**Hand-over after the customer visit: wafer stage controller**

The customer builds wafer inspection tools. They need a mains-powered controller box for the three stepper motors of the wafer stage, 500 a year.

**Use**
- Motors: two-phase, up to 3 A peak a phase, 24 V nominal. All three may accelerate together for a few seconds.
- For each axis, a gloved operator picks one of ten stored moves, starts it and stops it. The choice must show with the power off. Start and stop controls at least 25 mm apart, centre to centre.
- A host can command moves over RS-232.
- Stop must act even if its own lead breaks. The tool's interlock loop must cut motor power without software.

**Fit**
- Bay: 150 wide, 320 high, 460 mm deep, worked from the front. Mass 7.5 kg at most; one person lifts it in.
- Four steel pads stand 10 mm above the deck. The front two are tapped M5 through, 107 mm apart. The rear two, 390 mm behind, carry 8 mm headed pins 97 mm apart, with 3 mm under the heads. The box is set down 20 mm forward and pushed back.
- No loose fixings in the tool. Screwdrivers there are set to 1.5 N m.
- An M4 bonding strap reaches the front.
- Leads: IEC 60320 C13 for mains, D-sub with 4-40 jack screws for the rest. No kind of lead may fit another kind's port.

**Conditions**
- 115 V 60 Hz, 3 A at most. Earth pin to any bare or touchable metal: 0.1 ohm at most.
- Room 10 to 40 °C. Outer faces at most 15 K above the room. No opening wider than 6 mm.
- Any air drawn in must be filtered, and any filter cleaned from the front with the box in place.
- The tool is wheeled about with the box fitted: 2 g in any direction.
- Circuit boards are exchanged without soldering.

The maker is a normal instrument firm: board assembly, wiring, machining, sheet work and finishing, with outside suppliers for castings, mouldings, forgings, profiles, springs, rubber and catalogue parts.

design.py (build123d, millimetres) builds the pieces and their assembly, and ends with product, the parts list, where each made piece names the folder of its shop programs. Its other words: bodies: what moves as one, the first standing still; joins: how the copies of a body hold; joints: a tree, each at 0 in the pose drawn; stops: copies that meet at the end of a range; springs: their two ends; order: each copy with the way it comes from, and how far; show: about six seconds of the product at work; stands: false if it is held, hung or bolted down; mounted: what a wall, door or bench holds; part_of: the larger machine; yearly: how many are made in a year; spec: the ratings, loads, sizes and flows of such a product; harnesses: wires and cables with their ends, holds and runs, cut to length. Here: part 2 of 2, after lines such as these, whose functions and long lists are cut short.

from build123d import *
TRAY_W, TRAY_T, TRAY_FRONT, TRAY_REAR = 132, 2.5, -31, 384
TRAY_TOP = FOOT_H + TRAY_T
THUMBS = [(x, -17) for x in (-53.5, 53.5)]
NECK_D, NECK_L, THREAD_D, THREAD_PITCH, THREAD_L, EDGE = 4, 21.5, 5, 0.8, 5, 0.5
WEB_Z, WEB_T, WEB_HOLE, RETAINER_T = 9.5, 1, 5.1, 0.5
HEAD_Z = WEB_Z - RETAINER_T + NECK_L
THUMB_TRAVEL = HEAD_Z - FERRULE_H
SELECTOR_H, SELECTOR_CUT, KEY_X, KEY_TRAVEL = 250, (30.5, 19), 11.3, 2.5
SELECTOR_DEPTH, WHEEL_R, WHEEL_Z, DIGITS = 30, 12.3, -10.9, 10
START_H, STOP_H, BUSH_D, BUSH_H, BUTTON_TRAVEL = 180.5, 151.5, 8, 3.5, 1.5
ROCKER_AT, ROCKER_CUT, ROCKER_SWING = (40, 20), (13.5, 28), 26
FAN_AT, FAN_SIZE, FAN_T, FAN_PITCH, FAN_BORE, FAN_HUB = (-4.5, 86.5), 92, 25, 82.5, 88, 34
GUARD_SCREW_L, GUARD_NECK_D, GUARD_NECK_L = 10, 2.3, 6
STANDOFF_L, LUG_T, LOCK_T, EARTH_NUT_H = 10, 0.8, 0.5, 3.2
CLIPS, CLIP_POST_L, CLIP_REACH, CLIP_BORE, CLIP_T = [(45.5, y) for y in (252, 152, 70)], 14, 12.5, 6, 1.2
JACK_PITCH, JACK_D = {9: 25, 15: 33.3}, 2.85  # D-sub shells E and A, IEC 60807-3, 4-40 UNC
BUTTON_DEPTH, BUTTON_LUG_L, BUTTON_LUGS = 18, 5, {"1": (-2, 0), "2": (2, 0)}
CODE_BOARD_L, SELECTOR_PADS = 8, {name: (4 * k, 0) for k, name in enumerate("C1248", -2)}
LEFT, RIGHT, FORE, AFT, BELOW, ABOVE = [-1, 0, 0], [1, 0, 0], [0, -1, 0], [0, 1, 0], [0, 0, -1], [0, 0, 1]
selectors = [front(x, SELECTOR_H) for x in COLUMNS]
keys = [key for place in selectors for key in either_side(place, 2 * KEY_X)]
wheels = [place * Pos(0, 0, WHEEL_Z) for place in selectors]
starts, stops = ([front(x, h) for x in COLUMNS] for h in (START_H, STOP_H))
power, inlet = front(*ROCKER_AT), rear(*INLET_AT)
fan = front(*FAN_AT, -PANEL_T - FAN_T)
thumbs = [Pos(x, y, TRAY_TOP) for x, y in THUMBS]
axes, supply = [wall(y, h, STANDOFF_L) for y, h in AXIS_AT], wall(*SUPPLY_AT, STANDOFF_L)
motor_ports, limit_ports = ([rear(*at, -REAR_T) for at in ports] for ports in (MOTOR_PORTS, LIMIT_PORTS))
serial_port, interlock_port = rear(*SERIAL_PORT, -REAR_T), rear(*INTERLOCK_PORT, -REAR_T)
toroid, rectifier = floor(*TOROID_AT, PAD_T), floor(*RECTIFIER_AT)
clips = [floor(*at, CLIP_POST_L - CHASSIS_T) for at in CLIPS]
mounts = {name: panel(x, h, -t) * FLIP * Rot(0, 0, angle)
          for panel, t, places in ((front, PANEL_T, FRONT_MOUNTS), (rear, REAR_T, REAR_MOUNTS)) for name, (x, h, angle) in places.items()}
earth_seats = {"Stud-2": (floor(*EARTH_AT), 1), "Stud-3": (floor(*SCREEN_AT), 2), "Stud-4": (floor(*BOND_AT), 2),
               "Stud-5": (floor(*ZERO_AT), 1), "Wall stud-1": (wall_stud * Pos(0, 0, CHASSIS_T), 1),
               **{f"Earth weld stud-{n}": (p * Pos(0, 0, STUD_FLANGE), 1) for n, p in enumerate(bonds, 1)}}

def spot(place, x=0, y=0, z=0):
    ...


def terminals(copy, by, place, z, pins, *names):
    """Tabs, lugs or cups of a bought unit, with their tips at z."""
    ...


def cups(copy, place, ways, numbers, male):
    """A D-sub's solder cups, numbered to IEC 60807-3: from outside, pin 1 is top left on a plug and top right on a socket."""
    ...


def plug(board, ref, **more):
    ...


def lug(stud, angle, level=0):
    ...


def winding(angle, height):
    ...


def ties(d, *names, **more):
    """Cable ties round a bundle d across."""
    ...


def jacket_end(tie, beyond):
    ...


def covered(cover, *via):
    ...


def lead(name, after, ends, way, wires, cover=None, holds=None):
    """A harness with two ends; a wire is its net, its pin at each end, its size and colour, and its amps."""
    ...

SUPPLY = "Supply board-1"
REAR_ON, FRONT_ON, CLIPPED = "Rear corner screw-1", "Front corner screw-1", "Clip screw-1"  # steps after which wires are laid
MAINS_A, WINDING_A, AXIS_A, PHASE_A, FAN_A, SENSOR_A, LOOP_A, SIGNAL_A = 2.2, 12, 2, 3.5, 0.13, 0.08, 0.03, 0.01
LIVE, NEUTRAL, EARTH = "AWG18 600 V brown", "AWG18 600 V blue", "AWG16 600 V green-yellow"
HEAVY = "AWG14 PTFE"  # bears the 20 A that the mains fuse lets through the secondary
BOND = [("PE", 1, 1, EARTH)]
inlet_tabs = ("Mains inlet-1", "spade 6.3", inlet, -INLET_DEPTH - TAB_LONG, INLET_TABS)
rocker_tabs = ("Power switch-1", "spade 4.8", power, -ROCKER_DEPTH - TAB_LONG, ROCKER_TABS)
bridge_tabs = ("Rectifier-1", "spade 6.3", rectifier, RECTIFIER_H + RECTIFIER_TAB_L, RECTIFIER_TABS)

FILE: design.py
mains_clips = {f"clip {n}": {"by": f"Cable clip-{n}", "at": spot(p, CLIP_REACH, 0, CLIP_BORE / 2 + CLIP_T), "along": FORE}
               for n, p in enumerate(clips, 1)}
fan_leads = {"on": "Fan-1", "by": "lead", "at": spot(fan, 0, FAN_SIZE / 2 - 1), "out": AFT, "row": RIGHT, "pitch": 1.5}

harnesses = [
    # Mains stays low on the right, in sleeves; all low voltage lies on the wall at the left
    lead("Mains", "Cable clip-1", {"inlet": terminals(*inlet_tabs, "L", "N"), "rocker": terminals(*rocker_tabs, "1", "2")},
         [65, "clip 1", 100, "clip 2", 82, "clip 3", 44], [("L", "L", 1, LIVE, MAINS_A), ("N", "N", 2, NEUTRAL, MAINS_A)], "sleeve", mains_clips),
    lead("Primary", CLIPPED, {"primary": winding(-85, 32), "rocker": terminals(*rocker_tabs, "1a", "2a")}, [70, [20, 47, 54], [38, 57, 50]],
         [("L_ON", 2, "1a", LIVE, MAINS_A), ("N_ON", 1, "2a", NEUTRAL, MAINS_A)], "sleeve"),
    {"name": "Secondary", "after": "Rectifier nut-1",
     "ends": {"secondary": winding(70, 50), **{tab: terminals(*bridge_tabs, tab) for tab in ("AC1", "AC2")}},
     "holds": {"fork": {"at": spot(rectifier, 0, -28, 54), "along": AFT}},
     "runs": [covered("twisted", "secondary", 19, "fork"), ["fork", 55, "AC1"], ["fork", 36, "AC2"]],
     "wires": [[tab, f"secondary.{n}", f"{tab}.{tab}", f"{HEAVY} yellow", WINDING_A] for n, tab in enumerate(("AC1", "AC2"), 1)]},
    {"name": "DC", "after": REAR_ON,  # a crimped splice earths 0 V, so that each terminal holds one wire
     "ends": {"plus": terminals(*bridge_tabs, "plus"), "minus": terminals(*bridge_tabs, "minus"), "chassis": lug("Stud-5", -90),
              "splice": {"by": "splice", "at": spot(rectifier, -10, 14, 62), "along": ABOVE},
              "supply": plug(SUPPLY, "J1", amps=16)},  # MSTB 2,5 HC
     "holds": {"pair": {"at": spot(rectifier, 0, -25, 82), "along": FORE}, **ties(4.8, "dc rear", "dc front")},
     "runs": [["plus", 60, "pair"], ["minus", 30, "splice"], ["splice", 50, "pair"], ["chassis", 75, "splice"],
              covered("twisted", "pair", 115, [5, 147, 103], [-35, 135, 103], "dc rear", 32, "dc front",
                      100, [-28, 60, 106], [-2, 60, 126], "supply")],
     "wires": [["+24V", "plus.plus", "supply.1", f"{HEAVY} red", WINDING_A], ["GND", "minus.minus", "splice.1", f"{HEAVY} black", WINDING_A],
               ["GND", "splice.1", "supply.2", f"{HEAVY} black", WINDING_A], ["GND>PE", "splice.1", "chassis.1", f"{HEAVY} green-yellow"]]},
    lead("Fan", FRONT_ON, {"fan": fan_leads, "supply": plug(SUPPLY, "J5")},
         [60, [-25, 40, 149], "fan tie", 60, [-32, 46, 182], [-19, 56, 179]],
         [("FAN", 1, 1, "AWG24 red", FAN_A), ("GND", 2, 2, "AWG24 black", FAN_A)], "twisted", ties(2.8, "fan tie")),
    lead("Inlet earth", REAR_ON, {"inlet": terminals(*inlet_tabs, "PE"), "chassis": lug("Stud-2", -110)},
         [75, [14, 274, 46], [-4, 270, 32]], [("PE", "PE", 1, EARTH)]),
    lead("Screen earth", FRONT_ON, {"screen": winding(-125, 25), "chassis": lug("Stud-3", 140)}, [50], [("PE", 1, 1, "AWG18 600 V green-yellow")]),
    lead("Front panel earth", FRONT_ON, {"chassis": lug("Stud-3", -110, 1), "panel": lug("Earth weld stud-1", 180)}, [70, [-26, 18, 32]], BOND),
    lead("Rear panel earth", REAR_ON, {"chassis": lug("Stud-4", 45), "panel": lug("Earth weld stud-2", 90)},
         [130, [48, 298, 26], [52, 335, 52]], BOND),
    # Each cover's lead is long enough for the cover to lie flat beside the case
    lead("Left cover earth", "Foot screw-1", {"chassis": lug("Wall stud-1", -90), "cover": lug("Earth weld stud-3", -120)},
         [150, [-57.5, 195, 137]], BOND),
    lead("Right cover earth", REAR_ON, {"chassis": lug("Stud-4", -45, 1), "cover": lug("Earth weld stud-4", -90)},
         [150, [38, 245, 45], [46, 285, 66], [54, 280, 90]], BOND),
]

# The rear panel's loom is soldered on the bench, and then tied along the wall's upper edge and over the front panel's loom
# RS-232 is wired as DCE, with its screen earthed at the port alone; its lead is too short to reach a stop socket
SERIAL_D, SERIAL = 4, [("HOST_OUT", "1", "2", "white"), ("HOST_IN", "2", "3", "red"), ("GND", "3", "5", "black")]
harnesses.append({
    "name": "Host", "after": "Tie mount-4",
    "ends": {"serial": plug(SUPPLY, "J6", after=CLIPPED), "serial port": cups("D socket-1", serial_port, 9, (2, 3, 5), male=False),
             "interlock": plug(SUPPLY, "J7", after=CLIPPED), "interlock port": cups("Interlock plug-1", interlock_port, 15, (1, 4), male=True),
             "front strip": jacket_end("host", -14), "rear strip": jacket_end("serial lower", 14),
             "shell": terminals("D socket-1", "solder", serial_port, -5, {"1": (8.5, 3.5)})},
    "holds": {**ties(5, "edge 1", "edge 2", "edge 3", "corner", after=REAR_ON), **ties(5, "host", after=CLIPPED),
              **ties(SERIAL_D, "serial upper", "serial lower"), **ties(2, "interlock tie")},
    "runs": [covered("twisted", "serial", 90, [-21, 120, 213], [-33, 82, 224], "front strip"), ["front strip", 14, "host"],
             covered("twisted", "interlock", 100, [-18, 118, 206], [-32, 87, 228], "host"),
             covered("ties", "host", 86, [-36, 126, 255], "edge 1", 53, "edge 2", 91, "edge 3", 76, [-47.5, 338, 261], "corner"),
             covered("twisted", "corner", 52, "interlock tie", 60, [20, 336, 204], "interlock port"),
             ["corner", 76, [-43, 348, 180], "serial upper", 63, "serial lower", 14, "rear strip"],
             covered("twisted", "rear strip", 44, [-32, 338, 47], "serial port"), ["rear strip", 30, [-39, 346, 47], "shell"]],
    "cables": [{"kind": "3x0.14 screened cable", "d": SERIAL_D, "from": "front strip", "to": "rear strip",
                "cores": [[*core, SIGNAL_A] for core in SERIAL]}],
    # Beyond the jacket, the cable's own cores and its sleeved drain wire go on to the terminals
    "wires": [*[[net, f"serial.{a}", f"front strip.{a}", f"0.14 mm2 {colour}", SIGNAL_A] for net, a, _, colour in SERIAL],
              *[[net, f"rear strip.{b}", f"serial port.{b}", f"0.14 mm2 {colour}", SIGNAL_A] for net, _, b, colour in SERIAL],
              ["SCREEN", "rear strip.S", "shell.1", "0.14 mm2 grey"],
              *[[net, f"interlock.{n}", f"interlock port.{n}", "AWG26 yellow", LOOP_A] for net, n in (("LOOP", 1), ("COIL", 4))]]})

# The front panel's loom is soldered on the bench, and then tied over the supply board and down the lane, with a branch to each axis
controls = {"name": "Controls", "after": "Tie mount-1", "ends": {}, "wires": [], "holds": ties(7, "wall front", "wall middle", after=FRONT_ON),
            "runs": [["panel Z", 32, "panel Y", 32, "panel X"],
                     covered("grey spiral", "panel X", 80, [-44, 27, 236], "wall front", 75, "wall middle",
                             38, "lane X", 78, "lane Y", 78, "lane Z")]}
harnesses.append(controls)
for k, (axis, loom_d, bus_l) in enumerate([("X", 7, 90), ("Y", 6, 60), ("Z", 4.5, 90)]):
    n, board, place, mount = k + 1, f"Axis board-{k + 1}", axes[k], mounts[f"panel {axis}"]
    controls["holds"] |= ties(loom_d, f"panel {axis}") | ties(loom_d, f"lane {axis}", after=FRONT_ON)
    for name, ref, switch, to_panel, to_plug, wires in (
            ("select", "J2", terminals(f"Selector-{n}", "solder", selectors[k], -SELECTOR_DEPTH - CODE_BOARD_L, SELECTOR_PADS),
             [85, spot(selectors[k], 5, -10, -50), spot(mount, 14, -5, 20)], [60, spot(place, -85, -7, 15), spot(place, -79, -6, 25)],
             [("GND", "C", 1, "black"), ("BCD8", 8, 2, "grey"), ("BCD4", 4, 3, "yellow"), ("BCD2", 2, 4, "red"), ("BCD1", 1, 5, "violet")]),
            ("start", "J3", terminals(f"Button-{n}", "solder", starts[k], -BUTTON_DEPTH - BUTTON_LUG_L, BUTTON_LUGS),
             [70, spot(starts[k], 5, 10, -32), spot(mount, 14, 8, 15)], [75, spot(place, -85, -12, 15), spot(place, -73, -16, 28)],
             [("GND", 1, 1, "white"), ("START", 2, 2, "white")]),
            ("stop", "J4", terminals(f"Stop button-{n}", "solder", stops[k], -BUTTON_DEPTH - BUTTON_LUG_L, BUTTON_LUGS),
             [95, spot(stops[k], 8, 14, -34), spot(mount, 16, 14, 14)], [65, spot(place, -86, -18, 12), spot(place, -80, -22, 24)],
             [("GND", 1, 1, "orange"), ("STOP", 2, 3, "orange")])):
        first, last = f"{name} {axis}", f"{name} plug {axis}"
        controls["ends"] |= {first: switch, last: plug(board, ref, after=FRONT_ON)}
        controls["runs"] += [[first, *to_panel, f"panel {axis}"], [f"lane {axis}", *to_plug, last]]
        controls["wires"] += [[net, f"{first}.{a}", f"{last}.{b}", f"AWG26 {colour}", SIGNAL_A] for net, a, b, colour in wires]
    label = f"marked {axis}; wired pin to pin, so it may go in either way round"
    harnesses += [
        lead(f"Bus {axis}", CLIPPED, {"supply": plug(SUPPLY, f"J{n + 1}", keyed=label), "axis": plug(board, "J1", keyed=label)}, [bus_l],
             [(f"BUS{n + 1}>+24V", 1, 1, "AWG20 red", AXIS_A), ("GND", 2, 2, "AWG20 black", AXIS_A),
              ("RXD", 3, 3, "AWG22 grey", SIGNAL_A), ("TXD", 4, 4, "AWG22 violet", SIGNAL_A),
              ("PERMIT", 5, 5, "AWG22 yellow", SIGNAL_A), (f"SLOT{n + 1}>SLOT", 6, 6, "AWG22 white", SIGNAL_A)], "ties"),
        lead(f"Motor {axis}", "Jack screw-1",
             {"axis": plug(board, "J6", after=REAR_ON), "port": cups(f"Motor socket-{n}", motor_ports[k], 15, (9, 11, 13, 15), male=False)},
             [85, spot(place, 74, 15, 48), spot(place, 74, 2, 52), spot(place, 74, -6, 38)],
             [("A1", 1, 9, "AWG20 red", PHASE_A), ("A2", 2, 11, "AWG20 orange", PHASE_A),
              ("B1", 3, 13, "AWG20 yellow", PHASE_A), ("B2", 4, 15, "AWG20 black", PHASE_A)], "twisted"),
        lead(f"Limits {axis}", "Jack screw-1",
             {"axis": plug(board, "J7", after=REAR_ON), "port": cups(f"D plug-{n}", limit_ports[k], 9, (1, 2, 3, 4, 5, 9), male=True)},
             [90, spot(place, 61, -12, 34), spot(place, 64, -4, 62)],
             [("SW0", 1, 4, "AWG26 white", SIGNAL_A), ("SW1", 2, 2, "AWG26 grey", SIGNAL_A), ("SW2", 3, 3, "AWG26 violet", SIGNAL_A),
              ("RETURN", 4, 9, "AWG26 black", SENSOR_A), ("RETURN", 5, 5, "AWG26 black", SENSOR_A),
              ("+12V", 6, 1, "AWG26 red", SENSOR_A)], "twisted"),
    ]


def copies(name, last, first=1):
    return [f"{name}-{n}" for n in range(first, last + 1)]


def put(names, way, travel=30):
    return {"put": names, "from": way, "travel": travel}


def locking(last, first, way):
    return [put(copies(name, last, first), way) for name in ("Tooth washer", "Earth nut")]


def earthing(stud, way):
    n = list(earth_seats).index(stud) + 1
    return locking(n, n, way)


def thread(male, d, pitch, z0, z1, x=0):
    return {"male": male, "d": d, "pitch": pitch, "from": [x, 0, z0], "to": [x, 0, z1]}


def made(folder, material, finish, **more):
    return {"folder": folder, "material": material, "finish": finish, **more}


def bought(name, finish, material, grams, **more):
    return {"bought": name, "finish": finish, "material": material, "grams": grams, **more}


def d_sub(name, ways):
    bushes = [thread(False, JACK_D, 0.635, 0, -4.5, s * JACK_PITCH[ways] / 2) for s in (-1, 1)]
    return bought(f"D-sub {name}, solder cups 5 A, 4-40 bushes", "zinc steel", "steel DC01", 9, threads=bushes)


def all_axes(**moves):
    return {f"{name} {axis}": value for name, value in moves.items() for axis in "XYZ"}


def joint(name, kind, place, axis, **more):
    return {"name": name, "type": kind, "on": "case", "moves": name, "at": list(place.position), "axis": axis, **more}


SHEET, PROFILE, BLACK = "aluminium 5052-H32", "aluminium 6063-T6", "#2b2b2c paint"
SELECTOR = "pushwheel switch, BCD, 10 positions, snap-in"
BUTTON = "momentary push button switch 1 A, normally open, M8x0.75 bush"
STOP_BUTTON = "momentary push button switch 1 A, normally closed, M8x0.75 bush"
ROCKER = "rocker switch, two-pole, 250 V 10 A, snap-in"
FAN = "axial fan 92 x 92 x 25, 24 V 3 W"
KEYS = [f"{way} {axis}" for axis in "XYZ" for way in ("down", "up")]

product = {
    "name": "Three-axis wafer stage motion controller",
    "yearly": 500,
    "part_of": "wafer inspection tool",
    "stands": False,  # screwed down in the tool; out of it, it stands on its six feet
    # It is set down on four steel pads, as high as the feet, and pushed back 20 under two pins; the front pads are tapped M5 through
    "mounted": ["Tray-1"],
    "pieces": {
        "Front panel": made("front_panel", SHEET, BLACK),
        "Rear panel": made("rear_panel", SHEET, BLACK),
        "Side cover": made("side_cover", SHEET, BLACK),
        "Top plate": made("top_plate", PROFILE, BLACK),
        "Bottom plate": made("bottom_plate", PROFILE, BLACK),
        "Front angle": made("front_angle", "mild steel S235", "zinc steel"),
        "Rear angle": made("rear_angle", "mild steel S235", "zinc steel"),
        "Chassis": made("chassis", SHEET, "aluminium"),
        "Tray": made("tray", SHEET, "aluminium"),
        "Ferrule": made("ferrule", "stainless steel 304", "stainless steel", set=True),
        "Thumbscrew": made("thumbscrew", "stainless steel 17-4PH", "stainless steel",  # bar sold aged to H1150, for the thin neck
                           threads=[thread(True, THREAD_D, THREAD_PITCH, -NECK_L, -NECK_L - THREAD_L)]),
        "Spring": made("spring", "stainless steel 304", "stainless steel"),  # spring-temper wire
        "Fan guard": made("fan_guard", "ABS V0", "#26282a plastic"),
        "Filter": made("filter", "foam", "#2e2a20 foam"),  # open-cell polyurethane
        "Heat sink": made("heat_sink", PROFILE, "black anodised aluminium"),
        "Axis board": made("axis_board", "FR4", "green"),
        "Supply board": made("supply_board", "FR4", "green"),
        "Selector": bought(SELECTOR, "#303032 plastic", "PC", 12),
        "Selector key": bought(SELECTOR, "black plastic", "acetal (POM)", 0.3),
        "Number wheel": bought(SELECTOR, "#58585c plastic", "acetal (POM)", 2),
        "Button": bought(BUTTON, "blackened steel", "brass C360", 5, threads=[thread(True, BUSH_D, 0.75, 0, -18)]),
        "Start cap": bought(BUTTON, "black plastic", "ABS", 0.7),
        "Stop button": bought(STOP_BUTTON, "blackened steel", "brass C360", 5, threads=[thread(True, BUSH_D, 0.75, 0, -18)]),
        "Stop cap": bought(STOP_BUTTON, "#e8392a plastic", "ABS", 0.7),
        "Power switch": bought(ROCKER, "black plastic", "PA6 V0", 8),
        "Rocker": bought(ROCKER, "#d8301e plastic", "PA6 V0", 1.5),
        "Fan": bought(FAN, "black plastic", "PBT-GF30 V0", 65),
        "Impeller": bought(FAN, "black plastic", "PBT-GF30 V0", 35),
        "Transformer": bought("toroidal safety isolating transformer IEC 61558-2-6, 115 V 60 Hz to 18 V, 250 VA, "
                              "with earth screen, thermal cut-out and potted centre", "#c9b98a plastic", "copper winding", 2400),
        "Transformer pad": bought("toroid mounting pad 95 x 1.5", "black rubber", "rubber CR", 14),
        "Transformer screw": bought("cup square bolt DIN 603 M6x80", "zinc steel", "cold-heading steel C10C", 21,
                                    threads=[thread(True, 6, 1, 62, 80)]),
        "Transformer washer": bought("large washer ISO 7094, 6.6 x 22 x 2", "zinc steel", "mild steel S235", 5),
        "Rectifier": bought("bridge rectifier KBPC2504, 400 V 25 A", "aluminium", "aluminium 6061-T6", 25),
        "Driver chip": bought("stepper driver chip TB6600HG, HZIP25, 42 V 4.5 A, 5 W", "black plastic", "epoxy moulding compound", 6),
        "Mains inlet": bought("IEC 60320 C14 inlet with line filter and fuse 5x20 T3.15 A, 250 V", "black plastic", "PA6 V0", 55),
        "D socket": d_sub("DE-9 socket", 9),  # RS-232
        "D plug": d_sub("DE-9 plug", 9),  # home and limits
        "Motor socket": d_sub("DA-15 socket", 15),
        "Interlock plug": d_sub("DA-15 plug", 15),
        "Jack screw": bought("D-sub jack screw 4-40 UNC", "nickel", "brass C360", 1, threads=[thread(True, JACK_D, 0.635, 0, -6.4)]),
        "Tooth washer": bought("toothed lock washer DIN 6797 A 4.3", "zinc steel", "spring steel", 0.1),
        "Earth weld stud": bought("capacitor-discharge earth stud M4x8 with 8 mm flange, AlMg3", "aluminium", SHEET, 0.3,
                                  threads=[thread(True, 4, 0.7, LUG_T, 8)]),
        "Cable clip": bought("nylon P-clip 6 mm", "white plastic", "PA6 V0", 0.6),
        "Tie mount": bought("cable tie mount 19 x 19, acrylic adhesive", "white plastic", "PA6 V0", 0.9),
        "Foot": bought("recessed rubber bumper 22 x 10", "grey rubber", "rubber", 4),
        "Foot sleeve": bought("flanged compression limiter M3, 7 x 3.5", "blackened steel", "stainless steel 303", 1),
        "Spacer": bought("self-clinching spacer 3.4 x 10 x 2", "zinc steel", "free-cutting steel 11SMnPb30", 1.2),
        "Retainer": bought("push-on retaining washer for M5 captive screws", "grey plastic", "PA6", 0.1, flexible=True),
        "Front corner screw": {"bought": "ISO4762 M4x12", "finish": "blackened steel"},
        "Rear corner screw": {"bought": "ISO4762 M4x10", "finish": "blackened steel"},
        "Front screw": {"bought": "ISO7380 M3x6", "finish": "blackened steel"},
        "Rear screw": {"bought": "ISO7380 M3x5", "finish": "blackened steel"},
        "Cover screw": {"bought": "ISO7380 M3x6", "finish": "blackened steel"},
        "Guard screw": bought("captive socket head screw M3x10, 2.3 mm neck, 4 mm thread", "stainless steel", "stainless steel 303", 0.9,
                              threads=[thread(True, 3, 0.5, -GUARD_NECK_L, -GUARD_SCREW_L)]),
        "Inlet screw": {"bought": "ISO7380 M3x10", "finish": "blackened steel"},
        "Foot screw": {"bought": "ISO4762 M3x16", "finish": "stainless steel"},
        "Fan screw": {"bought": "ISO4762 M3x20"},
        "Board screw": {"bought": "ISO4762 M3x8"},
        "Sink screw": {"bought": "ISO4762 M3x8"},
        "Chip screw": {"bought": "ISO4762 M3x10"},
        "Transformer nut": {"bought": "ISO7040 M6"},  # tightened to 3 N m
        "Chip washer": {"bought": "DIN137 M3"},
        "Fan washer": {"bought": "ISO7089 M3"},
        "Inlet nut": {"bought": "ISO10511 M3"},
        "Button nut": {"bought": "ISO4035 M8x0.75"},  # the switch's own fine-thread nut
        "Rectifier washer": {"bought": "ISO7089 M4"},
        "Rectifier nut": {"bought": "ISO10511 M4"},
        "Earth nut": {"bought": "ISO4032 M4"},
        "Clip post": {"bought": "STANDOFF M3x14"},
        "Clip screw": {"bought": "ISO4762 M3x8"},
        "Clip washer": {"bought": "ISO7089 M3"},
        "Wall stud": {"bought": "STUD M4x10"},
        "Stud": {"bought": "STUD M4x20"},
        "Floor stud": {"bought": "STUD M4x12"},
        "Clinch nut": {"bought": "CLINCH M3"},
        "Lip nut": {"bought": "CLINCH M4"},
        "Standoff": {"bought": "STANDOFF M3x10"},
        "Fan post": {"bought": "STANDOFF M3x14"},
    },
    "bodies": {
        "case": ["Bottom plate-1"], "power": ["Rocker-1"], "fan": ["Impeller-1"],
        **{name: [f"Selector key-{n}"] for n, name in enumerate(KEYS, 1)},
        **{f"digit {axis}": [f"Number wheel-{n}"] for n, axis in enumerate("XYZ", 1)},
        **{f"start {axis}": [f"Start cap-{n}"] for n, axis in enumerate("XYZ", 1)},
        **{f"stop {axis}": [f"Stop cap-{n}"] for n, axis in enumerate("XYZ", 1)},
        **{f"thumbscrew {n}": [f"Thumbscrew-{n}", f"Retainer-{n}"] for n in (1, 2)},
    },
    # Screws and nuts without a lock washer or insert take threadlocker, but not the thumbscrews and guard screws:
    # these are undone in use, and it can crack the guard's ABS
    "joins": [
        # The pressed fasteners are self-clinching: the sheet flows into a groove under a toothed collar
        *[[name, "Chassis-1", "press"] for name in copies("Clinch nut", 8) + copies("Standoff", 16) + copies("Stud", 5)],
        *[[name, "Chassis-1", "press"] for name in copies("Clip post", 3) + ["Wall stud-1"]],
        *[[name, "Front panel-1", "press"] for name in copies("Fan post", 4)],
        *[[name, "Bottom plate-1", "press"] for name in copies("Floor stud", 4)],
        # The spacers bite through the anodising and bear on seats 14 across that are masked bare under the plate: they earth the tray
        *[[name, "Tray-1", "press"] for name in copies("Spacer", 6) + ["Lip nut-1"]],
        *[[f"Earth weld stud-{n}", name, "weld"]
          for n, name in enumerate(["Front panel-1", "Rear panel-1", *copies("Side cover", 2), "Top plate-1", "Top plate-1"], 1)],
        *[[name, "Tray-1", "stake"] for name in copies("Ferrule", 2)],
        # A retainer is pushed over the thread and then slides freely on the neck
        *[[f"Retainer-{n}", f"Thumbscrew-{n}", "snap"] for n in (1, 2)],
        *[[name, "Front panel-1", "snap"] for name in copies("Selector", 3) + ["Power switch-1"]],
        *[[f"Driver chip-{n}", f"Axis board-{n}", "solder"] for n in (1, 2, 3)],
        *[[name, "Front panel-1", "glue"] for name in copies("Tie mount", 3)],
        *[[name, "Rear panel-1", "glue"] for name in copies("Tie mount", 6, 4)],
    ],
    "joints": [
        joint("power", "hinge", power, LEFT, range=[0, ROCKER_SWING], holds_by=["Rocker-1", "Power switch-1"]),
        joint("fan", "hinge", fan, FORE),  # blows inward
        # Inside the bought switches, springs return keys and caps, and each key's pawl turns the wheel by one digit
        *[joint(name, "slide", p, AFT, range=[0, KEY_TRAVEL]) for name, p in zip(KEYS, keys)],
        *[joint(f"digit {axis}", "hinge", p, ABOVE, holds_by=[f"Number wheel-{n}", f"Selector-{n}"])
          for n, (axis, p) in enumerate(zip("XYZ", wheels), 1)],
        *[joint(f"start {axis}", "slide", p, AFT, range=[0, BUTTON_TRAVEL]) for axis, p in zip("XYZ", starts)],
        *[joint(f"stop {axis}", "slide", p, AFT, range=[0, BUTTON_TRAVEL]) for axis, p in zip("XYZ", stops)],
        # Free in its ferrule; in the tool's thread it goes down one pitch a turn
        *[joint(f"thumbscrew {n}", "turn-slide", p, BELOW, range={"slide": [0, THUMB_TRAVEL]})
          for n, p in enumerate(thumbs, 1)],
    ],
    "stops": [{"joint": f"thumbscrew {n}.slide", "at": at, "between": [f"{name}-{n}", f"Ferrule-{n}"]}
              for n in (1, 2) for at, name in ((0, "Retainer"), (THUMB_TRAVEL, "Thumbscrew"))],
    "springs": [{"copy": f"Spring-{n}", "from": ["case", [x, y, TRAY_TOP + WEB_Z + WEB_T]],
                 "to": [f"thumbscrew {n}", [x, y, TRAY_TOP + HEAD_Z]]} for n, (x, y) in enumerate(THUMBS, 1)],
    "harnesses": harnesses,
    "order": [  # earth and floor studs go into bare metal before the powder; motor currents are set before the covers close
        {"put": ["Chassis-1"]},
        put(copies("Clinch nut", 6), ABOVE), put(copies("Clinch nut", 8, 7), FORE), put(copies("Standoff", 16), LEFT),
        put(copies("Stud", 5) + copies("Clip post", 3), BELOW), put(["Wall stud-1"], RIGHT),
        put(["Transformer screw-1"], BELOW, 90), put(["Transformer pad-1"], ABOVE, 90), put(["Transformer-1"], ABOVE, 90),
        put(["Transformer washer-1"], ABOVE), put(["Transformer nut-1"], ABOVE),
        {"group": "bottom", "steps": [{"put": ["Bottom plate-1"]}, put(copies("Floor stud", 4), BELOW)]},
        put(["@bottom"], BELOW), *locking(13, 10, ABOVE),
        *[step for n in (1, 2, 3) for step in (
            {"group": f"axis {n}", "steps": [
                {"put": [f"Heat sink-{n}"]},
                put([f"Driver chip-{n}"], BELOW),  # on thermal grease
                put(copies("Chip washer", 2 * n, 2 * n - 1), BELOW), put(copies("Chip screw", 2 * n, 2 * n - 1), BELOW),
                put([f"Axis board-{n}"], LEFT), put(copies("Sink screw", 2 * n, 2 * n - 1), LEFT)]},
            {"put": [f"@axis {n}"], "path": [[10, 0, 0], [0, 0, 3], [110, 0, 0]]})],
        put(["Supply board-1"], RIGHT, 120), put(copies("Board screw", 16), RIGHT, 50),
        put(["Rectifier-1"], ABOVE), put(["Rectifier washer-1"], ABOVE), put(["Rectifier nut-1"], ABOVE),
        {"group": "rear", "steps": [
            {"put": ["Rear panel-1"]}, put(["Earth weld stud-2"], FORE),
            put(["Mains inlet-1"], AFT, 60), put(copies("Inlet screw", 2), AFT), put(copies("Inlet nut", 2), FORE, 60),
            put(["D socket-1", "Interlock plug-1", *copies("D plug", 3), *copies("Motor socket", 3)], FORE), put(copies("Jack screw", 16), AFT),
            put(copies("Rear angle", 2), FORE), put(copies("Rear screw", 2), AFT), put(copies("Tie mount", 6, 4), FORE)]},
        put(["@rear"], AFT, 70), put(copies("Rear corner screw", 2) + copies("Rear screw", 4, 3), AFT),
        *earthing("Stud-2", ABOVE), *earthing("Stud-4", ABOVE), *earthing("Stud-5", ABOVE), *earthing("Earth weld stud-2", FORE),
        {"group": "front", "steps": [
            {"put": ["Front panel-1"]}, put(["Earth weld stud-1"], AFT), put(copies("Fan post", 4), FORE),
            put(copies("Front angle", 4), AFT), put(copies("Front screw", 4), FORE),
            *[put([f"Selector-{n}", f"Number wheel-{n}", *copies("Selector key", 2 * n, 2 * n - 1)], FORE, 50) for n in (1, 2, 3)],
            *[put([f"{name}-{n}" for name in unit], FORE) for unit in (("Button", "Start cap"), ("Stop button", "Stop cap")) for n in (1, 2, 3)],
            put(copies("Button nut", 6), AFT), put(["Power switch-1", "Rocker-1"], FORE), put(copies("Tie mount", 3), AFT),
            put(["Fan-1", "Impeller-1"], AFT, 50), put(copies("Fan washer", 4), AFT), put(copies("Fan screw", 4), AFT)]},
        put(["@front"], FORE, 60), put(copies("Front corner screw", 2), FORE), *earthing("Stud-3", ABOVE), *earthing("Earth weld stud-1", AFT),
        *[put(copies(name, 3), ABOVE) for name in ("Cable clip", "Clip washer", "Clip screw")],
        {"group": "top", "steps": [{"put": ["Top plate-1"]}, put(copies("Earth weld stud", 6, 5), BELOW)]},
        put(["@top"], ABOVE), put(copies("Front corner screw", 4, 3), FORE), put(copies("Rear corner screw", 4, 3), AFT),
        *locking(15, 14, BELOW),
        {"group": "tray", "steps": [
            {"put": ["Tray-1"]},
            put(["Lip nut-1"], FORE), put(copies("Ferrule", 2), ABOVE), put(copies("Spring", 2), ABOVE),
            put(copies("Thumbscrew", 2), ABOVE, 50), put(copies("Retainer", 2), BELOW), put(copies("Spacer", 6), ABOVE)]},
        put(["@tray"], BELOW, 50), put(copies("Foot", 6), BELOW),
        put(copies("Foot sleeve", 6), BELOW), put(copies("Foot screw", 6), BELOW), *earthing("Wall stud-1", LEFT),
        *[step for n, outside, inside in ((1, LEFT, RIGHT), (2, RIGHT, LEFT)) for step in (
            {"group": f"cover {n}", "steps": [
                {"put": [f"Side cover-{n}"]}, put([f"Earth weld stud-{n + 2}"], inside), *earthing(f"Earth weld stud-{n + 2}", inside)]},
            put([f"@cover {n}"], outside), put(copies("Cover screw", 7 * n, 7 * n - 6), outside))],
        # Each guard screw's thread leaves the guard's web before it enters the post
        put(["Filter-1"], FORE), put(["Fan guard-1"], FORE), put(copies("Guard screw", 4), FORE),
    ],
    "show": [
        {"move": {"power": ROCKER_SWING}, "seconds": 0.8},
        *[{"move": {**move, "fan": 360 * n}, "seconds": 0.7, "steady": True} for n, move in enumerate([
            all_axes(up=KEY_TRAVEL, digit=360 / DIGITS), all_axes(up=0),
            all_axes(start=BUTTON_TRAVEL), all_axes(start=0), all_axes(stop=BUTTON_TRAVEL), all_axes(stop=0)], 1)],
        {"move": {"power": 0}, "seconds": 0.8},
    ],
    "spec": {"size": [TRAY_W, 417, 284], "grams": 6500, "range_c": [10, 40],
             "volts": 115, "watts": 250,  # volt-amperes
             "mates": [["Thumbscrew-1", "M5"], ["Thumbscrew-2", "M5"], ["Lip nut-1", "M4"], ["Mains inlet-1", "IEC 60320 C14"],
                       *[[name, "D-sub DE-9"] for name in ["D socket-1", *copies("D plug", 3)]],
                       *[[name, "D-sub DA-15"] for name in ["Interlock plug-1", *copies("Motor socket", 3)]]]},
}
